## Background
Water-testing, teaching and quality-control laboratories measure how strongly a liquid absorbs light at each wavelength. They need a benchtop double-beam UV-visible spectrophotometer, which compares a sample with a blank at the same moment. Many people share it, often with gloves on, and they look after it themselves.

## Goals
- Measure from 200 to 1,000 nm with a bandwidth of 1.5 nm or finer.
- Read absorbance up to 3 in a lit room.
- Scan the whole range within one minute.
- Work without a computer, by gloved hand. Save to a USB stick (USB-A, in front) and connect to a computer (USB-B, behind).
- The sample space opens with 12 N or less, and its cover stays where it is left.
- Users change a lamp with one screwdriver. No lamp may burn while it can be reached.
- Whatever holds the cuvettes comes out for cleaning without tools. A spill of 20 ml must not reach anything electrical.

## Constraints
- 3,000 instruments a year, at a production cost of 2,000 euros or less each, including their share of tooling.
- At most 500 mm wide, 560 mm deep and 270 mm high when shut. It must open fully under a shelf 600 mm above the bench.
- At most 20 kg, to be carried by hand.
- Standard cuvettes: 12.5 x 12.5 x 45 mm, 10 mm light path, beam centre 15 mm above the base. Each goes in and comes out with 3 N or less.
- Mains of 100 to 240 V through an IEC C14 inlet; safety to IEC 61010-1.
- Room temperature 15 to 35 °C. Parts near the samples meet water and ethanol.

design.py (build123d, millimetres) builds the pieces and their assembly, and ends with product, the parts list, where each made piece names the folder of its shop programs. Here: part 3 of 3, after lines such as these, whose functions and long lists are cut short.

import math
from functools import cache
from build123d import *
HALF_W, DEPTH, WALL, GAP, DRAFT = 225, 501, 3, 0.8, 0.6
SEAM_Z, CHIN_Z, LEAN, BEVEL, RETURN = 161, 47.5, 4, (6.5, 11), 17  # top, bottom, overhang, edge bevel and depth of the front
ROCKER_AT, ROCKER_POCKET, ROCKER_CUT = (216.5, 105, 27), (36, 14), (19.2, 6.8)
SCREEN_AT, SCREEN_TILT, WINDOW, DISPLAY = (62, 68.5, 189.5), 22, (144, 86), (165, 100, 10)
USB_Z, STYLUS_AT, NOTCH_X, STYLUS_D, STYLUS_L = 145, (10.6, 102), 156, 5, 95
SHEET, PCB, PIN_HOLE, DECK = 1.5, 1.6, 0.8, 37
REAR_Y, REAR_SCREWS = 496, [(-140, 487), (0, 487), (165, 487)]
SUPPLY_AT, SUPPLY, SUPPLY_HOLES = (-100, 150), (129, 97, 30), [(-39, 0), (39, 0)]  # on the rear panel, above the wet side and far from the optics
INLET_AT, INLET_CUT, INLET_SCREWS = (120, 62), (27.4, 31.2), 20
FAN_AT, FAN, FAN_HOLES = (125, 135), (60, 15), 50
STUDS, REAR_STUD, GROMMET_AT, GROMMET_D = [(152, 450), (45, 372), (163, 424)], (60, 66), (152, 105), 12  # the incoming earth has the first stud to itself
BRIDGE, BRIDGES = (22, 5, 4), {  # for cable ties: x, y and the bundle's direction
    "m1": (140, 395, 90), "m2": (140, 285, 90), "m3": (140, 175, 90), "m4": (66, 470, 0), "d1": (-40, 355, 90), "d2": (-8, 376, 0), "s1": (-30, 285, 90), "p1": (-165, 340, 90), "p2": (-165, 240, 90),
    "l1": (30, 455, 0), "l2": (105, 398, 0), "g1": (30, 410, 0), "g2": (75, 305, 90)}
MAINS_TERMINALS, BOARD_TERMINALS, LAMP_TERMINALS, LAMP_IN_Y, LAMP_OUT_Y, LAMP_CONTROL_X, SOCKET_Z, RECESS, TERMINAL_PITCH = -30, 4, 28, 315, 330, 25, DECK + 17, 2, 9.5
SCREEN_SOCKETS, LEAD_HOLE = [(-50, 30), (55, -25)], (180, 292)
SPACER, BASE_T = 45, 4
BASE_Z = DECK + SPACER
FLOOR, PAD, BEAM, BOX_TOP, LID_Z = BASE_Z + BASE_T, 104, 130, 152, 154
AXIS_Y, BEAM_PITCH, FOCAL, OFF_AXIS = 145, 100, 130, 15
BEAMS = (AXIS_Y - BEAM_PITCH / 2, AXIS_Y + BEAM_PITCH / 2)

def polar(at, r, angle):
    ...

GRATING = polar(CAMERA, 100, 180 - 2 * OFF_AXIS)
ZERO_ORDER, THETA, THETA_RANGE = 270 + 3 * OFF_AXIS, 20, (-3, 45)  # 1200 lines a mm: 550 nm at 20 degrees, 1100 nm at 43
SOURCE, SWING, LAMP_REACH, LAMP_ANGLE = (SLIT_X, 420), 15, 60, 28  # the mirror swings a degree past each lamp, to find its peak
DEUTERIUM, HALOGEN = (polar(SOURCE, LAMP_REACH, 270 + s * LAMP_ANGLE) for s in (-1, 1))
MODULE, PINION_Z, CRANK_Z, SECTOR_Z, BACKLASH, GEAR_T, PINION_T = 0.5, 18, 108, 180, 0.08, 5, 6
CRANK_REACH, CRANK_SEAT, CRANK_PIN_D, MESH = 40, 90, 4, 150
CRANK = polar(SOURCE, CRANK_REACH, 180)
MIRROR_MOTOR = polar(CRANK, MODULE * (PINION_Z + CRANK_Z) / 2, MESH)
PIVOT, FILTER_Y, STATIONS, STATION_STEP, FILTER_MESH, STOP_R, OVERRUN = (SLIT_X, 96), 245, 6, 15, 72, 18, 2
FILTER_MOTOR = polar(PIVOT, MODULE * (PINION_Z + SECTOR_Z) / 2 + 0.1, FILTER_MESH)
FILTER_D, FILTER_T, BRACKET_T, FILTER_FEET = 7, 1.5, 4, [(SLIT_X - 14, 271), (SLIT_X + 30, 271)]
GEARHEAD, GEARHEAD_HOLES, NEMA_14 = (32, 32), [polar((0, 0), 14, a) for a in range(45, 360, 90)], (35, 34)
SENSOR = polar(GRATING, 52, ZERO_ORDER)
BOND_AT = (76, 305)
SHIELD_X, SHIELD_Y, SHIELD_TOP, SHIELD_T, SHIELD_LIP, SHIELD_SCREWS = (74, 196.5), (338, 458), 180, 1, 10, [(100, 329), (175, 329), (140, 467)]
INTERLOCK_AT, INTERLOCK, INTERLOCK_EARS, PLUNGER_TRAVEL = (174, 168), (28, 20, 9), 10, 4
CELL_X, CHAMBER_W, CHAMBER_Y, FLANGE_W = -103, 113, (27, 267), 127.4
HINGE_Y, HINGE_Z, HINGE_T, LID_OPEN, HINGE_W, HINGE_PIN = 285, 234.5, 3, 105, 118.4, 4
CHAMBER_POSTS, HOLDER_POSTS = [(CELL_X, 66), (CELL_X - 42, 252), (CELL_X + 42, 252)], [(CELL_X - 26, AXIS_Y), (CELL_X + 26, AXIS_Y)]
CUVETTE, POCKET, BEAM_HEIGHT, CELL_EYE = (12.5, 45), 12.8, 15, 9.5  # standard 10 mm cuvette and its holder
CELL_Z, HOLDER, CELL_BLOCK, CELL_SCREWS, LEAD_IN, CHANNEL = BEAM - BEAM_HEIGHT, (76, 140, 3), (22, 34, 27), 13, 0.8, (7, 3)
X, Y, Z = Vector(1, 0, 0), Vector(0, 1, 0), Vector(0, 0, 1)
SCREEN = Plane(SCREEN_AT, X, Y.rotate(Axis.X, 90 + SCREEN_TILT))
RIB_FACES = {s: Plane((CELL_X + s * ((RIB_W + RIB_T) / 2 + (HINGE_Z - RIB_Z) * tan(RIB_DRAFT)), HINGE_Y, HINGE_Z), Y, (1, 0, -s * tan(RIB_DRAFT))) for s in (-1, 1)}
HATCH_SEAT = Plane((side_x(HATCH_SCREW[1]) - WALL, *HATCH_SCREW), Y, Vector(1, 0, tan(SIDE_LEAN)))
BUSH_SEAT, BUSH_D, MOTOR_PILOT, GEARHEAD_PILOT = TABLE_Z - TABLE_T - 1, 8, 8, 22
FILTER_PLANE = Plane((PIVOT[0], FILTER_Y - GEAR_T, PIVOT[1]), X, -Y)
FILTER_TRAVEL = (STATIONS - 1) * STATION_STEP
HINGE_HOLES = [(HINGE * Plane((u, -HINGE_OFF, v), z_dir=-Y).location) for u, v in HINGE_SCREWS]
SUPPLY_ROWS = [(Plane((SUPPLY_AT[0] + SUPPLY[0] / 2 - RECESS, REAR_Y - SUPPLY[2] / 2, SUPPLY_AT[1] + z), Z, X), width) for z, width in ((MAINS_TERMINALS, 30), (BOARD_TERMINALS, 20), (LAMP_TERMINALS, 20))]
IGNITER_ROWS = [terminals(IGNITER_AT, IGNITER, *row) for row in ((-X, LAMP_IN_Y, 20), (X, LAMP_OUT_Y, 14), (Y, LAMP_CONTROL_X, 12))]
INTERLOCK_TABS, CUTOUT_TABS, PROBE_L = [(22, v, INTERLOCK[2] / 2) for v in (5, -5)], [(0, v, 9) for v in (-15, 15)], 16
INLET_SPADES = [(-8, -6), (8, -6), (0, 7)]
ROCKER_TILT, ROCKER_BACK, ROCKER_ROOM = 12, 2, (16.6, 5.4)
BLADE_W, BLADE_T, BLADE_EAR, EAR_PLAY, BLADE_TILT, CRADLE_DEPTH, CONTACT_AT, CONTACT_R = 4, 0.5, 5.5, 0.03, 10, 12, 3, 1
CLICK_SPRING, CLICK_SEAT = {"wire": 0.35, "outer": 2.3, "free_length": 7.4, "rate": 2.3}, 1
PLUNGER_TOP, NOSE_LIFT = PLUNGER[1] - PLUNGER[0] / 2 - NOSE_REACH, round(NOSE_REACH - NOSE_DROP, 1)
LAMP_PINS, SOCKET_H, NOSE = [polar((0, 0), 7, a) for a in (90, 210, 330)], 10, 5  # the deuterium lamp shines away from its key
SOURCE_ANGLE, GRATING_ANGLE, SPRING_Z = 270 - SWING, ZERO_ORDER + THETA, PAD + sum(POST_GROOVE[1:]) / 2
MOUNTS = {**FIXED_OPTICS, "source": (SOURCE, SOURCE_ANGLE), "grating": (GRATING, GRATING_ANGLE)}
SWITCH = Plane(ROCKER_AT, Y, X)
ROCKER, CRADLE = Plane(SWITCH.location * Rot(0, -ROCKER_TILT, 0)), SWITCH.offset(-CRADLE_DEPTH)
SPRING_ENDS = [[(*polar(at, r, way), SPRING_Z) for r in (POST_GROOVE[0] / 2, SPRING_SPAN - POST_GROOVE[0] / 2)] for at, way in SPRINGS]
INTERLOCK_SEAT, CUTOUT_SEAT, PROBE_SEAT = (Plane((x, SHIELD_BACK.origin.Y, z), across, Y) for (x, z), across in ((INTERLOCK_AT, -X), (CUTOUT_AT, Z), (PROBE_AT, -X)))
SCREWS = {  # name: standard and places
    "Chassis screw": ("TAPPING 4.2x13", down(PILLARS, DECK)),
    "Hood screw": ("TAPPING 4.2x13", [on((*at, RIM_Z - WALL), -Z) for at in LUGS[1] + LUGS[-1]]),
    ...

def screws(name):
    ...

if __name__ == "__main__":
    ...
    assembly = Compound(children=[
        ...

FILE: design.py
        *screws("Hinge screw"),  # Hinge screw
        *screws("Arm screw"),  # Arm screw
        *screws("Liner screw"),  # Liner screw
        *screws("Supply screw"),  # Supply screw
        *screws("Interlock screw"),  # Interlock screw
        *screws("Sensor screw"),  # Sensor screw
    ])

    def made(material, finish, *names, **more):
        return {n: {"folder": n.lower().replace(" ", "_"), "material": material, "finish": finish, **more} for n in names}

    def bought(what, finish, material, grams, **more):
        return {"bought": what, "finish": finish, "material": material, "grams": grams, **more}

    def thread(male, d, z0, z1, at=(0, 0)):
        return {"male": male, "d": d, "pitch": {3: 0.5, 4: 0.7}[d], "from": [*at, z0], "to": [*at, z1]}

    def n(name, first=0, last=0):
        """The names of copies first to last; of a screw, all if none is given."""
        return [f"{name}-{k}" for k in range(first or 1, (last or first or (len(SCREWS[name][1]) if name in SCREWS else 1)) + 1)]

    def put(names, way=Z, travel=120, **more):
        return {"put": names, "from": list(way), "travel": travel, **more}

    def group(name, steps, way=Z, travel=220):
        return [{"group": name, "steps": steps}, put(["@" + name], way, travel)]

    def joint(name, kind, at, axis, **more):
        return {"name": name, "type": kind, "on": "frame", "moves": name, "at": list(at), "axis": list(axis), **more}

    def plug(ref, board="Main board-1", **more):
        return {"board": board, "ref": ref, **more}

    def end(copy, by, at, out, row=X, **more):
        return {"on": copy, "by": by, "at": list(at), "out": list(out), "row": list(row), **more}

    def row_end(copy, by, row, **more):
        return end(copy, by, row[0].origin, row[0].z_dir, row[0].x_dir, **more)

    def screen_end(k, by):
        return end("Touch screen-1", by, SCREEN.from_local_coords((*SCREEN_SOCKETS[k], -DISPLAY[2] - 3)), -SCREEN.z_dir)

    def spade(copy, seat, tab, out):
        return end(copy, "spade 4.8", seat.from_local_coords(tab), out, Z)

    def tape(copy, at, along):
        return {"by": "tape", "on": copy, "at": at, "along": list(along)}

    def mounted(k):
        """An optic mount with its screws."""
        return n("Optic mount", k) + n("Jack screw", 3 * k - 2, 3 * k) + n("Washer", 2 * k - 1, 2 * k) + n("Mount screw", 2 * k - 1, 2 * k)

    def ties(*names, high=2.5):
        return {k: {"tie": "Chassis-1", "at": [x, y, DECK + BRIDGE[2] + high], "along": [*polar((0, 0), 1, angle), 0]} for k, (x, y, angle) in BRIDGES.items() if k in names}

    def fork(at, along):
        return {"at": at, "along": list(along)}

    def wires(a, b, nets, size, amps, colours="red black orange yellow brown blue white green"):
        """Pin for pin from end a to end b."""
        return [[net, f"{a}.{k}", f"{b}.{k}", f"{size} {colour}", amps] for k, (net, colour) in enumerate(zip(nets.split(), colours.split()), 1)]

    def harness(name, after, ends, holds, runs, wires):
        return {"name": name, "after": after, "ends": ends, "holds": holds, "runs": runs, "wires": wires}

    def act(name, joint, start, to, grip, at, by, curve):
        return {"act": name, "joint": joint, "from": start, "to": to, "grip": grip, "at": list(at), "hold": "Base tray-1", "by": by, "curve": curve, "source": "worked"}

    SCREWED, THREADED, EARTH_WIRE = {"pitch": TERMINAL_PITCH}, {"fitted_in_place": True}, "0.75 mm2 green-yellow"
    spades = {pin: [INLET_AT[0] - u, REAR_Y + SHEET - 28, INLET_AT[1] + v] for pin, (u, v) in zip("LNE", INLET_SPADES)}
    harnesses = [
        harness("Mains", "Supply screw-1", {
            "inlet": end("Mains inlet-1", "spade 4.8", (INLET_AT[0], REAR_Y + SHEET - 28, INLET_AT[1]), -Y, pins=spades),
            "switch": end("Mains switch-1", "spade 4.8", SWITCH.offset(-23).origin, -X, Y, pitch=7),
            "earth": end("Earth stud-1", "ring M4", (*STUDS[0], DECK + 3.2), (-0.6, -0.8, 0), Z), "bond": end("Earth stud-3", "ring M4", (*STUDS[2], DECK + 3.2), -X, Z),
            "panel": end("Earth stud-4", "ring M4", (REAR_STUD[0], REAR_Y - 3.2, REAR_STUD[1]), X, -Y), "supply": row_end("Power supply-1", "ferrule", SUPPLY_ROWS[0], **SCREWED)},
            {**ties("m1", "m2", "m3", "m4", high=3), "a": fork([122, 426, 52], (0.3, -1, -0.3)), "b": fork([97, 458, 48], (-0.7, 0.7, 0))},
            [["inlet", 36, "a"], {"via": ["a", 40, "m1", 114, "m2", 114, "m3"], "cover": "sleeve"}, ["m3", 125, [*GROMMET_AT, DECK + 10], [*GROMMET_AT, DECK - 6], "switch"], ["a", 36, "earth"], ["a", 34, "bond"],
             {"via": ["a", 43, "b", 36, "m4", 135, [10, 481, 95], "supply"], "cover": "sleeve"}, ["b", 54, [92, 480, 62], "panel"]],
            [["L", "inlet.L", "switch.1", "0.75 mm2 brown", 1.4], ["L switched", "switch.2", "supply.1", "0.75 mm2 brown", 1.4], ["N", "inlet.N", "supply.2", "0.75 mm2 blue", 1.4],
             ["PE", "inlet.E", "earth.1", EARTH_WIRE], *[["PE", "bond.1", pin, EARTH_WIRE] for pin in ("supply.3", "panel.1")]]),
        # the bench's ring goes in together with its screw
        harness("Bench earth", "Bond screw-1", {"stud": end("Earth stud-2", "ring M4", (*STUDS[1], DECK + 3.2), -X, Z, after="Earth nut-2"), "bench": end("Bond screw-1", "ring M4", (*BOND_AT, CRANK_SEAT), -X, Z)},
                {}, [["stud", 130, [15, 362, 65], [35, 320, 88], "bench"]], [["PE", "stud.1", "bench.1", EARTH_WIRE]]),
        # the current of both lamps runs through the cover's interlock and the thermal cut-out
        harness("Lamp feed", "Shield screw-1", {
            "supply": row_end("Power supply-1", "ferrule", SUPPLY_ROWS[2], **SCREWED), "lamp": row_end("Lamp supply-1", "ferrule", IGNITER_ROWS[0], **SCREWED), "board": plug("J13"),
            "interlock": spade("Interlock switch-1", INTERLOCK_SEAT, INTERLOCK_TABS[0], -X), "cutout": spade("Thermal cut-out-1", CUTOUT_SEAT, CUTOUT_TABS[0], -X),
            "probe": end("Thermistor-1", "lead", PROBE_SEAT.from_local_coords((PROBE_L, 0, 2)), -X, Z)},
            {**ties("d1", "d2"), "t": tape("Heat shield-1", [95, SHIELD_Y[1] + 2, 173], X), "r": tape("Rear panel-1", [22, REAR_Y - 1.5, 170], (1, 0, -0.4)), "a": fork([48, 474, 152], -Z), "b": fork([40, 468, 118], -Z)},
            [["supply", 60, "r", 41, "a", 37, "b", 145, [30, 410, 75], [14, 381, 50], "d2", 44, "d1", 54, "lamp"], ["a", 60, "t", 47, "interlock"], ["a", 36, "probe"], ["b", 31, "cutout"], ["b", 105, "board"]],
            [["+12V", "board.4", "interlock.1", "AWG18 red silicone", 4.9], ["GND", "supply.1", "lamp.1", "AWG18 black", 3.2], ["LAMPS", "cutout.1", "lamp.2", "AWG18 orange silicone", 3.2],
             ["LAMPS", "cutout.1", "board.1", "AWG18 orange silicone", 1.7], ["HEAT", "probe.1", "board.2", "AWG22 white PTFE", 0.001], ["GND", "probe.2", "board.3", "AWG22 black PTFE", 0.001]]),
        harness("Cut-out link", "Sensor screw-1", {"interlock": spade("Interlock switch-1", INTERLOCK_SEAT, INTERLOCK_TABS[1], -X), "cutout": spade("Thermal cut-out-1", CUTOUT_SEAT, CUTOUT_TABS[1], X)},
                {}, [["interlock", 49, "cutout"]], [["COVER_SHUT", "interlock.1", "cutout.1", "AWG18 red silicone", 4.9]]),
        harness("Board feed", "Supply screw-1", {"supply": row_end("Power supply-1", "ferrule", SUPPLY_ROWS[1], **SCREWED), "board": plug("J1")},
                {"t": tape("Power supply-1", [-50, REAR_Y - SUPPLY[2] - 2.2, 125], (-0.5, 0, -1))}, [["supply", 55, "t", 110, "board"]], wires("supply", "board", "VIN GND", "AWG18", 6.4)),
        harness("Lamp control", "Main board screw-1", {"board": plug("J7"), "lamp": row_end("Lamp supply-1", "JST XH 3", IGNITER_ROWS[2])},
                {}, [["board", 90, "lamp"]], wires("board", "lamp", "D2_ON D2_LIT GND", "AWG26", 0.01, "white yellow black")),
        harness("Fan", "Fan screw-1", {"board": plug("J8"), "fan": end("Fan-1", "lead", (FAN_AT[0] - FAN[0] / 2, REAR_Y - 8, FAN_AT[1] - 15), -X, Z)},
                {"t": tape("Rear panel-1", [35, REAR_Y - 1.5, 100], (1, 0, 0.4))}, [["board", 110, "t", 70, "fan"]], wires("board", "fan", "GND FAN TACHO", "AWG26", 0.1, "black red yellow")),
        harness("Detector", "Deck screw-3", {"board": plug("J9"), "preamp": plug("J1", "Preamp board-1")}, ties("p1", "p2"), [{"via": ["board", 70, "p1", 104, "p2", 80, "preamp"], "cover": "braid"}],
                wires("board", "preamp", "GND +3V3 DRDY MOSI MISO SCK CS GND", "AWG26", 0.02, "black red orange yellow brown blue white black")),
        harness("Deuterium", "Base screw-1", {"socket": end("Deuterium socket-1", "lead", (*DEUTERIUM, FLOOR - NOSE), -Z), "lamp": row_end("Lamp supply-1", "Mini-Fit 2x2", IGNITER_ROWS[1], **THREADED)},
                {}, [{"via": ["socket", 90, "lamp"], "cover": "sleeve"}], wires("socket", "lamp", "ANODE HEATER CATHODE", "AWG20 PTFE 600 V", 4, "red blue black")),
        harness("Lamp house", "Base screw-1", {
            "j2": plug("J2"), "j3": plug("J3"), "halogen": end("Halogen socket-1", "spring", (*HALOGEN, FLOOR - NOSE), -Z, pitch=4, after="Floor screw-1"),
            "motor": end("Stepper-1", "JST ZH 4", (MIRROR_MOTOR[0] - 6, MIRROR_MOTOR[1], BASE_Z - 16), -Z, Y)},
            {**ties("l1", "l2"), "a": fork([-2, 458, 58], (1, 0, -0.5)), "b": fork([50, 450, 46], (1, -0.5, 0))},
            [["j2", 35, "a", 38, "l1", 22, "b", 85, "l2"], {"via": ["l2", 100, [150, 378, 60], "halogen"], "cover": "sleeve"}, ["j3", 34, "a"], ["b", 42, "motor"]],
            wires("j2", "halogen", "LAMP_FUSED LAMP", "AWG22 PTFE", 1.7) + wires("j3", "motor", "MA MB MC MD", "AWG26", 0.2)),
        harness("Monochromator", "Base screw-1", {
            "j4": plug("J4"), "j5": plug("J5"), "j6": plug("J6"), "sensor": end("Home sensor-1", "JST ZH 3", (*SENSOR, FLOOR - 5), -Z, polar((0, 0), 1, ZERO_ORDER + 90) + (0,), after="Floor screw-1"),
            "grating": end("Grating motor-1", "lead", (GRATING[0], GRATING[1] + NEMA_14[0] / 2, BASE_Z - GEARHEAD[1] - 4), Y),
            "filter": end("Stepper-2", "JST ZH 4", (FILTER_MOTOR[0] + 6, FILTER_Y + BRACKET_T + 16, FILTER_MOTOR[1]), Y)},
            {**ties("g1", "g2", high=3.5), "a": fork([2, 416, 56], (1, -0.2, -0.5)), "b": fork([85, 268, 50], (0.5, -1, 0.2)),
             "t": tape("Optical base-1", [135, 278, BASE_Z - 1.3], (1, 0.3, 0))},
            [["j5", 38, "a"], {"via": ["a", 32, "g1", 128, [62, 385, 46], "g2", 41, "b"], "cover": "braid"}, ["j4", 45, "a"], ["j6", 38, "a"],
             ["b", 60, "grating"], ["b", 135, [124, 220, 60], "sensor"],
             ["b", 70, "t"], {"via": ["t", 130, [*LEAD_HOLE, BASE_Z - 4], [*LEAD_HOLE, FLOOR + 15], "filter"], "cover": "sleeve"}],
            wires("j4", "filter", "FA FB FC FD", "AWG26", 0.2) + wires("j5", "grating", "A2 A1 B1 B2", "AWG26", 0.3) + wires("j6", "sensor", "+5V HOME SENSOR", "AWG26", 0.02, "red white black")),
        # a service loop lies on the optics lid: the hood can be plugged while it is clear of the instrument
        harness("Display", "Optics lid screw-1", {"board": plug("J10"), "screen": screen_end(0, "JST PH 4")},
                {**ties("s1"), "t": tape("Optics lid-1", [5, 222, LID_Z + SHEET + 1.7], (1, -1, 0))},
                [{"via": ["board", 145, [-70, 340, 62], "s1", 165, [-22, 250, 110], "t", 400, [60, 205, 160], [135, 205, 160], [160, 175, 160], [135, 145, 160], [60, 150, 160], [15, 125, 162], "screen"], "cover": "spiral"}],
                wires("board", "screen", "+5V TX RX GND", "AWG24", 0.8, "red white yellow black")),
        harness("Panel", "Strap screw-1", {"panel": plug("J1", "Panel board-1"), "screen": screen_end(1, "JST PH 5")}, {}, [{"via": ["panel", 62, "screen"], "cover": "twisted"}],
                wires("panel", "screen", "+5V USB_DM USB_DP GND READY", "AWG26", 0.5, "red white green black yellow")),
    ]
    lid_pull, lid_drag = [[0, 6], [0.3, 3.6], [1, 1.7], [3, 0.95], [30, 0.85], [60, 0.6], [90, 0.15], [LID_OPEN, -0.07]], 2.3
    lid_holds = n("Magnet", 1, 4) + n("Wave washer", 1, 2) + [list(p) for p in zip(n("Friction washer", 1, 2), n("Hinge arm", 1, 2))]
    STEPPER, DOOR_SWITCH = "PM stepper motor 25 mm, 12 V 2 W, bipolar, knurled shaft", "plunger door interlock switch, normally open, 30 V dc 10 A, 125 C"
    MAINS_SWITCH = "snap-in rocker switch 250 V 6 A, 3 N; its spring: free length {free_length}, {rate} N/mm".format(**CLICK_SPRING)
    GEARHEAD = "geared stepper motor NEMA 14, 0.8 A, with a strain-wave gear 100:1 free of backlash"  # its cyclic error is mapped at calibration and kept in the main board's memory
    FILTERS = {"Ultraviolet filter": "band-pass 280-380", "Blue filter": "band-pass 340-480", "Yellow filter": "long-pass 420", "Orange filter": "long-pass 550", "Red filter": "long-pass 715"}
    filter_copies = [f"{name}-1" for name in FILTERS]
    optics = [f"{name}-1" for name in ("Collimating mirror", "Focusing mirror", "Steering mirror", "Sample mirror", "Fold mirror", "Beam splitter", "Source mirror", "Grating")]
    CHARCOAL, WHITE, ALLOY = "#34353a plastic", "#e9ebf0 plastic", "aluminium 6061-T6"
    UNDONE = 15 * 360
    grating_way = Vector(polar((0, 0), 1, GRATING_ANGLE))
    cell_at = [(CELL_X, y, CELL_Z + CUVETTE[1] - 5) for y in BEAMS]
    product = {
        "name": "Double-beam UV-Vis spectrophotometer",
        "yearly": 3000,
        "pieces": {
            **made("PC-ABS V0", CHARCOAL, "Top cover", "Front panel", "Lamp cover top", "Sample lid", "Compartment front"),
            **made("PC-ABS V0", WHITE, "Right shell", "Left shell", "Lamp cover"),
            **made("PC-ABS V0", "#47484e plastic", "Base tray"),
            **made("PC-ABS V0", "black plastic", "Sample chamber"),
            **made("acetal (POM)", "#55565c plastic", "Stylus"),
            **made("PBT-GF30", "black plastic", "Filter frame"),
            **made("acrylic", "#7dff8a plastic", "Light bar"),
            **made("galvanised steel DX51D", "zinc steel", "Chassis", "Rear panel", "Screen strap", "Detector bracket"),
            **made("steel DC01", "blackened steel", "Mirror lever", "Grating flag"),
            **made("mild steel S235", "blackened steel", "Filter bracket"),
            **made("structural steel S355", "blackened steel", "Hinge bracket", "Hinge arm"),
            **made("steel DC01", "black paint", "Optics lid", "Heat shield"),
            **made("aluminium 5052-H32", "black anodised aluminium", "Cover liner"),
            **made("aluminium A380", "black paint", "Optical base"),
            **made("aluminium 6063-T6", "black anodised aluminium", "Optic mount", "Cell block"),
            **made(ALLOY, "black anodised aluminium", "Grating table", "Detector housing", "Holder plate"),
            **made("stainless steel 303", "stainless steel", "Mirror spindle", "Spring post", "Holder post"),
            **made("stainless steel 304", "stainless steel", "Return spring"),
            **made("stainless spring steel 301", "stainless steel", "Cell spring", flexible=True),
            **made("brass C360", "brass", "Pinion", "Crank gear"),
            **made("foam", "black rubber", "Optics gasket", "Lid seal", "Light seal", "Stylus pad"),  # self-adhesive; the seals soft and open-celled, the pad closed-celled
            **made("quartz glass", "clear", "Window"),
            **made("FR4", "green plastic", "Main board", "Preamp board", "Panel board"),
            **{name: {"bought": kind} for name, (kind, _) in SCREWS.items()},
            **{name: {"bought": kind} for name, kind in {
                "Foot": "FOOT 20x6", "Insert": "INSERT M4x6", "Standoff": "STANDOFF M3x8", "Clinch nut": "CLINCH M3", "Spacer nut": "CLINCH M4", "Earth stud": "STUD M4x12", "Earth nut": "ISO4032 M4",
                "Lock nut": "ISO10511 M4", "Crank pin": "ISO2338 4x16", "Stop pin": "ISO2338 3x10", "Magnet": "MAGNET 6x3", "Clip": "DIN6799 5", "Set screw": "ISO4026 M3x6",
                "Jack screw": "ISO4026 M3x6", "Washer": "ISO7089 M3", "Friction washer": "NYLON M4", "Wave washer": "DIN137 M4"}.items()},
            **{name: bought(f"coloured glass filter 7x1.5, {band} nm", colour + " plastic", "glass", 0.15) for (name, band), colour in zip(FILTERS.items(), ("#2a1438", "#2846b4", "#e6d23c", "#e0701e", "#6e1010"))},
            "Slit": bought("photo-etched air slit 0.15x3, stainless foil on a carrier", "blackened steel", "stainless steel 304", 1.3),
            "Sleeve": bought("spacer sleeve 6x4.3x6", "stainless steel", "stainless steel 303", 0.7),
            "Interlock switch": bought(DOOR_SWITCH, "black plastic", "PBT-GF30", 9),
            "Interlock plunger": bought(DOOR_SWITCH, "white plastic", "PBT-GF30", 0.4),
            "Thermal cut-out": bought("bimetal thermal cut-out KSD301, opens at 90 C, 10 A", "black plastic", "bakelite", 5),
            "Thermistor": bought("NTC thermistor 10k in a ring lug M3, with leads", "zinc steel", "copper", 1.5),
            "Touch screen": bought("6.5 inch colour touch display module with USB host, 5 V 4 W", "#17141a plastic", "glass", 290),
            "Mains switch": bought(MAINS_SWITCH, "black plastic", "PA6", 4),
            "Rocker": bought(MAINS_SWITCH, "#2a2a2e plastic", "PA6", 1),
            "Rocker plunger": bought(MAINS_SWITCH, "white plastic", "PA6", 0.03),
            "Rocker spring": bought(MAINS_SWITCH, "steel", "spring steel", 0.05),
            "Contact blade": bought(MAINS_SWITCH, "silver", "brass C260", 0.3),  # silver-plated and greased
            "Mains inlet": bought("IEC C14 inlet with fuse 250 V T2A", "black plastic", "PA6", 22),
            "Power supply": bought("enclosed power supply 100-240 V to 12 V 100 W", "aluminium", ALLOY, 360, threads=[thread(False, 3, 0, 5, at) for at in SUPPLY_HOLES]),
            "Lamp supply": bought("deuterium lamp supply 12 V 38 W, 0.3 A", "aluminium", ALLOY, 260),
            "Fan": bought("fan 60x60x15 12 V 1.2 W, with tacho lead", "black plastic", "PBT-GF30", 35),
            "Grommet": bought("grommet 12x9 for a wall of 1.5", "black rubber", "rubber", 1),
            "Bench grommet": bought("grommet 12x9 for a wall of 4", "black rubber", "rubber", 1),
            "Spacer": bought("hexagon spacer M4x45 male-female", "zinc steel", "mild steel S235", 14, threads=[thread(True, 4, 0, -6), thread(False, 4, SPACER, SPACER - 12)]),
            "Thumbscrew": bought("knurled thumb screw M4x10", "stainless steel", "stainless steel 303", 18, threads=[thread(True, 4, 0, -10)]),
            "Axle pin": bought("shoulder screw 6x5 M4", "stainless steel", "stainless steel 303", 3, threads=[thread(True, 4, 0, -5)]),
            "Hinge pin": bought("short-thread shoulder screw 4x4.5 M3", "stainless steel", "stainless steel 303", 1.2, threads=[thread(True, 3, 0, -HINGE_T)]),
            "Bush": bought("flanged sintered bronze bush 6x8x16", "bronze", "sintered bronze", 3),
            "Stepper": bought(STEPPER, "zinc steel", "mild steel S235", 35),
            "Stepper shaft": bought(STEPPER, "stainless steel", "stainless steel 303", 0.6),
            "Grating motor": bought(GEARHEAD, "black paint", "mild steel S235", 290, threads=[thread(False, 3, 0, -6, at) for at in GEARHEAD_HOLES]),
            "Grating shaft": bought(GEARHEAD, "stainless steel", "stainless steel 303", 6),
            "Home sensor": bought("slotted photo sensor 5 V", "black plastic", "PC", 6),
            "Deuterium lamp": bought("deuterium lamp 30 W, plug-in", "clear", "quartz glass", 35),
            "Deuterium socket": bought("ceramic three-pin lamp socket with leads", "white plastic", "steatite", 22),
            "Halogen lamp": bought("halogen lamp G4 12 V 20 W, light centre 19.5", "clear", "quartz glass", 2),
            "Halogen socket": bought("ceramic G4 lamp socket, push-in terminals", "white plastic", "steatite", 15),
            "Collimating mirror": bought("concave mirror 28x28, f 135, UV aluminium", "chrome", "glass", 10),
            "Focusing mirror": bought("concave mirror 28x28, f 135, UV aluminium", "chrome", "glass", 10),
            "Steering mirror": bought("toroidal mirror 28x28, f 51, UV aluminium", "chrome", "glass", 10),
            "Sample mirror": bought("toroidal mirror 28x28, f 47, UV aluminium", "chrome", "glass", 10),
            "Source mirror": bought("concave mirror 28x28, f 48, UV aluminium", "chrome", "glass", 10),
            "Fold mirror": bought("plane mirror 28x28, UV aluminium", "chrome", "glass", 11),
            "Beam splitter": bought("fused silica polka-dot beam splitter 28x28, 50:50", "clear", "quartz glass", 3.5),
            "Grating": bought("holographic plane grating 28x28, 1200 lines a mm", "chrome", "glass", 11),  # its grooves are not drawn

            "Lens": bought("fused silica plano-convex lens 20, f 25", "clear", "quartz glass", 3.4),
            "Photodiode": bought("UV silicon photodiode 5.8x5.8, ceramic case with two pins", "black plastic", "alumina", 1),
            "Cuvette": bought("quartz cuvette 12.5x12.5x45, 10 mm path", "clear", "quartz glass", 6, prop=True),
        },
        "bodies": {
            "frame": n("Base tray"), "lid": n("Sample lid") + n("Hinge arm", 1, 2) + n("Arm screw") + n("Hinge pin", 1, 2) + n("Wave washer", 1, 2) + n("Magnet", 3, 4), "stylus": n("Stylus"), "sample": n("Cuvette", 1), "reference": n("Cuvette", 2),
            "rocker": n("Rocker") + n("Rocker spring"), "rocker plunger": n("Rocker plunger"), "contact blade": n("Contact blade"),
            "mirror motor": n("Stepper shaft", 1) + n("Pinion", 1), "crank": n("Crank gear") + n("Crank pin"),
            "source mirror": n("Mirror spindle") + n("Clip") + n("Mirror lever") + n("Spring post", 1) + mounted(7) + n("Source mirror"),
            "filter motor": n("Stepper shaft", 2) + n("Pinion", 2), "filter": n("Filter frame") + filter_copies,
            "grating": n("Grating shaft") + n("Grating table") + n("Set screw") + n("Grating flag") + n("Spring post", 2) + mounted(8) + n("Grating"),
            "holder": n("Holder plate") + n("Cell block", 1, 2) + n("Cell block screw") + n("Cell spring", 1, 2) + n("Cell spring screw"), "left screw": n("Thumbscrew", 1), "right screw": n("Thumbscrew", 2),
            "cover screw": n("Lamp cover screw"), "lamp cover": n("Lamp cover") + n("Lamp cover top") + n("Tab screw", 7, 8) + n("Cover liner") + n("Liner screw"), "interlock": n("Interlock plunger"),
        },
        "joins": [
            *[[a, b, "glue"] for a, b in zip(optics, n("Optic mount", 1, 8))],  # with an elastic adhesive
            *[[a, b + "-1", how] for names, b, how in [
                (n("Foot", 1, 4), "Base tray", "glue"), (n("Mains switch"), "Base tray", "snap"), (n("Light bar"), "Top cover", "glue"),
                (n("Touch screen"), "Top cover", "glue"),  # a frame of adhesive tape, not drawn; the straps take the finger's push
                (n("Insert"), "Right shell", "press"),  # knurled and set with heat
                (n("Deuterium lamp"), "Deuterium socket", "press"), (n("Halogen lamp"), "Halogen socket", "press"),  # plugged into spring contacts, and pulled out by hand
                (n("Standoff", 1, 5) + n("Earth stud", 1, 3) + n("Clinch nut", 1, 7) + n("Spacer nut", 1, 10), "Chassis", "press"),
                (n("Earth stud", 4) + n("Clinch nut", 8, 9), "Rear panel", "press"), (n("Clinch nut", 10, 14), "Heat shield", "press"),  # self-clinching
                (n("Stylus pad"), "Front panel", "glue"), (filter_copies, "Filter frame", "glue"), (n("Stop pin"), "Filter bracket", "press"),
                (n("Crank pin"), "Crank gear", "press"), (n("Bush") + n("Spring post", 3, 4), "Optical base", "press"), (n("Spring post", 1), "Mirror lever", "press"),
                (n("Spring post", 2), "Grating flag", "press"),
                (n("Window", 1, 4) + n("Lid seal") + n("Magnet", 1, 2), "Sample chamber", "glue"), (n("Magnet", 3, 4), "Sample lid", "glue"), (n("Light seal", 1, 2), "Optical base", "glue"),
                (n("Light seal", 3, 4), "Detector bracket", "glue"), (n("Lens", 1, 2), "Detector housing", "glue"), (n("Photodiode", 1, 2), "Preamp board", "solder"),
                (n("Optics gasket"), "Optics lid", "glue")] for a in names],
            *[[a, b, "press"] for a, b in zip(n("Pinion", 1, 2), n("Stepper shaft", 1, 2))],
            *[[a, b, "glue"] for a, b in zip(n("Hinge pin", 1, 2) + n("Axle pin", 1, 2) + n("Set screw"), n("Hinge arm", 1, 2) + n("Optical base") + n("Filter bracket") + n("Grating table"))],  # screwed in with a pre-applied threadlocker
        ],
        "joints": [
            joint("lid", "hinge", (CELL_X, HINGE_Y, HINGE_Z), -X, range=[0, LID_OPEN], holds_by=["Friction washer-1", "Hinge arm-1"]),
            joint("rocker", "hinge", ROCKER_AT, Z, range=[0, 2 * ROCKER_TILT], holds_by=["Rocker plunger-1", "Contact blade-1"]),
            joint("contact blade", "hinge", CRADLE.origin, -Z, range=[0, 2 * BLADE_TILT]),
            joint("rocker plunger", "slide", ROCKER.offset(PLUNGER_TOP).origin, ROCKER.z_dir, range=[0, NOSE_LIFT], on="rocker"),
            joint("stylus", "slide", (NOTCH_X, *STYLUS_AT), X, range=[0, STYLUS_L + 5], loose=True),
            *[joint(name, "slide", at, Z, range=[0, 35], loose=True, on="holder", after={"lid": LID_OPEN}) for name, at in zip(("sample", "reference"), cell_at)],
            *[joint(name, "screw", (*at, CELL_Z), Z, pitch=0.7, range=[0, UNDONE], comes_out=True, after={"lid": LID_OPEN}) for name, at in zip(("left screw", "right screw"), HOLDER_POSTS)],
            joint("holder", "slide", (CELL_X, AXIS_Y, CELL_Z), Z, range=[0, 450], loose=True, after={"lid": LID_OPEN, "left screw": UNDONE, "right screw": UNDONE}),
            joint("mirror motor", "hinge", (*MIRROR_MOTOR, CRANK_SEAT), Z),
            joint("crank", "hinge", (*CRANK, CRANK_SEAT), Z),
            joint("source mirror", "hinge", (*SOURCE, BUSH_SEAT), Z, range=[0, 2 * SWING]),  # the crank's throw sets the range
            joint("filter motor", "hinge", (FILTER_MOTOR[0], FILTER_Y, FILTER_MOTOR[1]), -Y, range=[a * SECTOR_Z / PINION_Z for a in (-OVERRUN, FILTER_TRAVEL + OVERRUN)]),
            joint("filter", "hinge", FILTER_PLANE.origin, Y, range=[-OVERRUN, FILTER_TRAVEL + OVERRUN]),
            joint("grating", "hinge", (*GRATING, BASE_Z), Z, range=[a - THETA for a in THETA_RANGE], holds_by=["Grating shaft-1", "Grating motor-1"]),  # driven by its gearhead, whose inside is not drawn
            joint("cover screw", "screw", HATCH_SEAT.origin, HATCH_SEAT.z_dir, pitch=0.7, range=[0, 3300], comes_out=True),
            joint("lamp cover", "slide", (200, 400, 150), Z, range=[0, 60], loose=True, after={"cover screw": 720}),
            joint("interlock", "slide", INTERLOCK_SEAT.offset(INTERLOCK[2] / 2).origin, Z, range=[0, PLUNGER_TRAVEL]),
        ],
        "stops": [
            {"joint": "lid", "at": 0, "between": ["Sample lid-1", "Sample chamber-1"]}, {"joint": "lid", "at": LID_OPEN, "between": ["Hinge arm-1", "Hinge bracket-1"]},
            *[{"joint": "rocker", "at": a, "between": ["Rocker-1", "Mains switch-1"]} for a in (0, 2 * ROCKER_TILT)],
            *[{"joint": "contact blade", "at": a, "between": ["Contact blade-1", "Mains switch-1"]} for a in (0, 2 * BLADE_TILT)],
            *[{"joint": "filter", "at": a, "between": ["Filter frame-1", "Stop pin-1"]} for a in (-OVERRUN, FILTER_TRAVEL + OVERRUN)],
            *[{"joint": "grating", "at": a - THETA, "between": ["Grating flag-1", "Optical base-1"]} for a in THETA_RANGE],
        ],
        "couples": [
            {"follows": "crank", "drive": "mirror motor", "ratio": -PINION_Z / CRANK_Z, "between": ["Crank gear-1", "Pinion-1"]},
            {"follows": "filter", "drive": "filter motor", "ratio": PINION_Z / SECTOR_Z, "between": ["Filter frame-1", "Pinion-2"]},
        ],
        "followers": [
            {"joint": "source mirror", "between": ["Mirror lever-1", "Crank pin-1"], "toward": 1}, {"joint": "interlock", "between": ["Interlock plunger-1", "Cover liner-1"], "toward": 1},
            {"joint": "contact blade", "between": ["Contact blade-1", "Rocker-1"], "pushed": True},
            {"joint": "rocker plunger", "between": ["Rocker plunger-1", "Contact blade-1"], "toward": -1},
        ],
        "springs": [
            *[{"copy": c, "from": [body, a], "to": ["frame", b]} for c, body, (a, b) in zip(n("Return spring", 1, 2), ("source mirror", "grating"), SPRING_ENDS)],
            {"copy": "Rocker spring-1", "from": ["rocker plunger", list(ROCKER.offset(PLUNGER_TOP).origin)], "to": ["rocker", list(ROCKER.offset(CLICK_SEAT).origin)]},
        ],
        "bends": [list(p) for p in zip(n("Cell spring", 1, 2) + n("Stylus pad"), n("Cuvette", 1, 2) + n("Stylus"))],
        "harnesses": harnesses,
        "order": [
            put(n("Base tray")), put(n("Foot", 1, 4), -Z, 20),
            *group("chassis", [put(n("Chassis")), put(n("Standoff", 1, 5) + n("Earth stud", 1, 3) + n("Clinch nut", 1, 7) + n("Spacer nut", 1, 10), -Z, 25),
                               put(n("Grommet"), Z, 10), put(n("Earth nut", 1, 3), Z, 25), put(n("Spacer", 1, 10), Z, 20)]),
            put(n("Chassis screw")), put(n("Lamp supply")), put(n("Deck screw", 1, 2)),
            *group("rear", [put(n("Rear panel")), put(n("Earth stud", 4), Y, 15), put(n("Clinch nut", 8, 9) + n("Earth nut", 4), -Y, 15), put(n("Mains inlet"), Y, 40), put(n("Inlet screw"), Y, 20)]),
            put(n("Deck screw", 5, 7)), put(n("Main board"), -Y, 0, path=[[0, -6, 0], [0, 0, 200]]), put(n("Main board screw")), put(n("Power supply"), -Y, 40), put(n("Supply screw"), Y, 20),
            put(n("Lock nut", 1, 3), Z, 25), put(n("Lock nut", 4), -Y, 12), put(n("Mains switch") + n("Rocker") + n("Rocker plunger") + n("Rocker spring") + n("Contact blade"), X, 40),
            *group("detector", [
                put(n("Detector housing")), put(n("Lens", 1, 2), X, 20), *group("preamp", [put(n("Preamp board")), put(n("Photodiode", 1, 2), X, 10)], -X, 30), put(n("Preamp screw"), -X, 20),
                put(n("Detector bracket"), X, 20), put(n("Detector screw") + n("Light seal", 3, 4), X, 20)]),
            put(n("Deck screw", 3, 4)),
            *group("bench", [
                put(n("Optical base")), put(n("Bush") + n("Spring post", 3, 4)), put(n("Bench grommet"), Z, 10), put(n("Slit", 1, 2)), put(n("Slit screw", 1, 2), Y, 15), put(n("Slit screw", 3, 4), X, 15),
                put(n("Grating motor") + n("Grating shaft"), -Z, 40), put(n("Gearhead screw")),
                *group("table", [put(n("Grating table")), put(n("Set screw"), grating_way, 15)]),
                *group("flag", [put(n("Grating flag")), put(n("Spring post", 2))]), put(n("Home sensor")),
                put(n("Stepper", 1) + n("Stepper shaft", 1), -Z, 40), put(n("Motor screw", 1, 2), -Z, 30), put(n("Pinion", 1)),
                *group("crank", [put(n("Crank gear")), put(n("Crank pin"))]), put(n("Axle pin", 1)), put(n("Mirror spindle")), put(n("Clip"), -X, 15),
                *group("lever", [put(n("Mirror lever")), put(n("Spring post", 1))]),
                *[step for k, name in enumerate(MOUNTS, 1) for step in group(name + " mount", [put(n("Optic mount", k)), put(n("Jack screw", 3 * k - 2, 3 * k)), put([optics[k - 1]])])],
                put(n("Washer", 1, 16)), put(n("Mount screw")), put(n("Return spring", 1, 2)),
                *group("filter unit", [
                    put(n("Filter bracket")), put(n("Stop pin"), -Y, 20), put(n("Stepper", 2) + n("Stepper shaft", 2), Y, 40), put(n("Motor screw", 3, 4), Y, 30), put(n("Pinion", 2), -Y, 20),
                    *group("filters", [put(n("Filter frame")), put(filter_copies, -Y, 10)], -Y, 30), put(n("Axle pin", 2), -Y, 20)]),
                put(n("Deuterium socket") + n("Halogen socket")), put(n("Floor screw") + n("Bracket screw")), put(n("Deuterium lamp") + n("Halogen lamp")), put(n("Light seal", 1, 2), -X, 15)]),
            put(n("Base screw") + n("Bond screw")), *group("optics lid", [put(n("Optics lid")), put(n("Optics gasket"), -Z, 10)]), put(n("Optics lid screw")),
            *group("shield", [put(n("Heat shield")), put(n("Clinch nut", 10, 14), -Y, 15), put(n("Interlock switch") + n("Interlock plunger"), Y, 20), put(n("Thermal cut-out") + n("Thermistor"), Y, 20),
                              put(n("Interlock screw") + n("Sensor screw"), Y, 20)]),
            put(n("Shield screw")), put(n("Fan")), put(n("Fan screw"), Y, 20),
            *group("chamber", [
                put(n("Sample chamber")), put(n("Window", 1, 2), -X, 10), put(n("Window", 3, 4), X, 10), put(n("Lid seal") + n("Magnet", 1, 2), Z, 20),
                put(n("Compartment front"), -Y, 30), put(n("Front screw"), Y, 25), put(n("Hinge bracket"), Y, 30), *[put(names, HINGE_HOLES[0].z_axis.direction, 20) for names in (n("Washer", 17, 20), n("Hinge screw"))]]),
            put(n("Sleeve", 1, 5)), put(n("Chamber screw") + n("Holder post", 1, 2)),
            *group("holder", [put(n("Holder plate")), put(n("Cell block", 1, 2)), put(n("Cell block screw"), -Z, 20), put(n("Cell spring", 1, 2)), put(n("Cell spring screw"))]),
            put(n("Thumbscrew", 1, 2) + n("Cuvette", 1, 2)),
            *group("lid", [put(n("Sample lid")), put(n("Magnet", 3, 4) + n("Hinge arm", 1, 2), -Z, 40), put(n("Arm screw", 1, 2), RIB_FACES[-1].z_dir, 15), put(n("Arm screw", 3, 4), -RIB_FACES[1].z_dir, 15)]),
            put(n("Friction washer", 1, 2) + n("Wave washer", 1, 2), Y, 40),
            *[put(n("Hinge pin", k), -s * f.z_dir, 0, path=[list(-s * 12 * f.z_dir), [0, 80, 0]]) for k, (s, f) in enumerate(RIB_FACES.items(), 1)],
            *group("hood", [
                put(n("Top cover")), put(n("Right shell"), X, 70), put(n("Left shell"), -X, 70), put(n("Tab screw", 1, 2), -X, 20), put(n("Tab screw", 3, 4), X, 20),
                put(n("Insert"), HATCH_SEAT.z_dir, 15),
                *group("front", [put(n("Front panel")), put(n("Stylus pad"), Y, 30), put(n("Panel board"), -X, 0, path=[[-6, 0, 0], [0, 30, 0]]), put(n("Panel board screw"), Y, 20)], -Y, 40), put(n("Tab screw", 5, 6), Y, 20), put(n("Light bar"), Z, 30),
                put(n("Touch screen"), -SCREEN.z_dir, 40), put(n("Screen strap", 1, 2), -Z, 30), put(n("Strap screw"), -Z, 20)], travel=260),
            put(n("Hood screw"), -Z, 50),
            put(n("Lamp cover screw"), HATCH_SEAT.z_dir, 20),
            *group("lamp cover", [put(n("Lamp cover")), put(n("Lamp cover top"), -X, 20), put(n("Tab screw", 7, 8), -X, 20), put(n("Cover liner"), -X, 20), put(n("Liner screw"), -X, 20)]), put(n("Stylus"), X, STYLUS_L + 5),
        ],
        "show": [
            {"move": {"rocker": 2 * ROCKER_TILT}, "seconds": 0.3}, {"light": True, "seconds": 0.3}, {"move": {"lid": LID_OPEN}, "seconds": 1.2}, {"move": {"sample": 35}, "seconds": 0.6},
            {"move": {"sample": 0}, "seconds": 0.6}, {"move": {"lid": 0}, "seconds": 1.2}, {"move": {"grating": 23, "filter motor": 750, "mirror motor": -1260}, "seconds": 2},
        ],
        "spec": {
            "size": [2 * HALF_W, DEPTH, 244], "volts": 230, "watts": 100,  # 100 to 240 V and 140 VA on the plate
            "mates": [["Cell block-1", "cuvette holder"]], "wetted": ["Cuvette-1"], "meets": ["water", "ethanol"], "range_c": [15, 35],
            "hot": {"Deuterium lamp-1": 250, "Halogen lamp-1": 300},
            "acts": [
                act("key press", "rocker", 0, 2 * ROCKER_TILT, "Rocker-1", SWITCH.from_local_coords((5, 0, 4.5)), ["Rocker spring-1", ["Rocker plunger-1", "Contact blade-1"]],
                    [[0, 0], [0.5, 3], [6, 2.9], [10, 2.6], [14, -0.3], [23, -1], [24, 3]]),
                act("open the sample lid", "lid", 0, LID_OPEN, "Sample lid-1", (CELL_X, 1.5, SEAM_Z + 1), lid_holds, [[a, lid_drag + f] for a, f in lid_pull]),
                act("take a cuvette out", "sample", 0, 35, "Cuvette-1", cell_at[0], [["Cell spring-1", "Cuvette-1"]], [[0, 0], [0.5, 1.2], [8, 1.2], [14, 0.06], [35, 0.06]]),
                act("put a cuvette in", "sample", 35, 0, "Cuvette-1", cell_at[0], [["Cell spring-1", "Cuvette-1"]], [[35, -0.06], [14, -0.06], [9, 1.5], [8, 1.1], [0.5, 1.1], [0, 2]]),
                act("close the sample lid", "lid", LID_OPEN, 0, "Sample lid-1", (CELL_X, 15, 175.8), lid_holds, [[a, lid_drag - f] for a, f in lid_pull[::-1]]),
                act("draw the stylus", "stylus", 0, STYLUS_L + 5, "Stylus-1", (NOTCH_X + 4.5, *STYLUS_AT), [["Stylus pad-1", "Stylus-1"]], [[0, 0], [0.5, 0.8], [60, 0.8], [75, 0.01], [STYLUS_L + 5, 0.01]]),
            ],
        },
    }
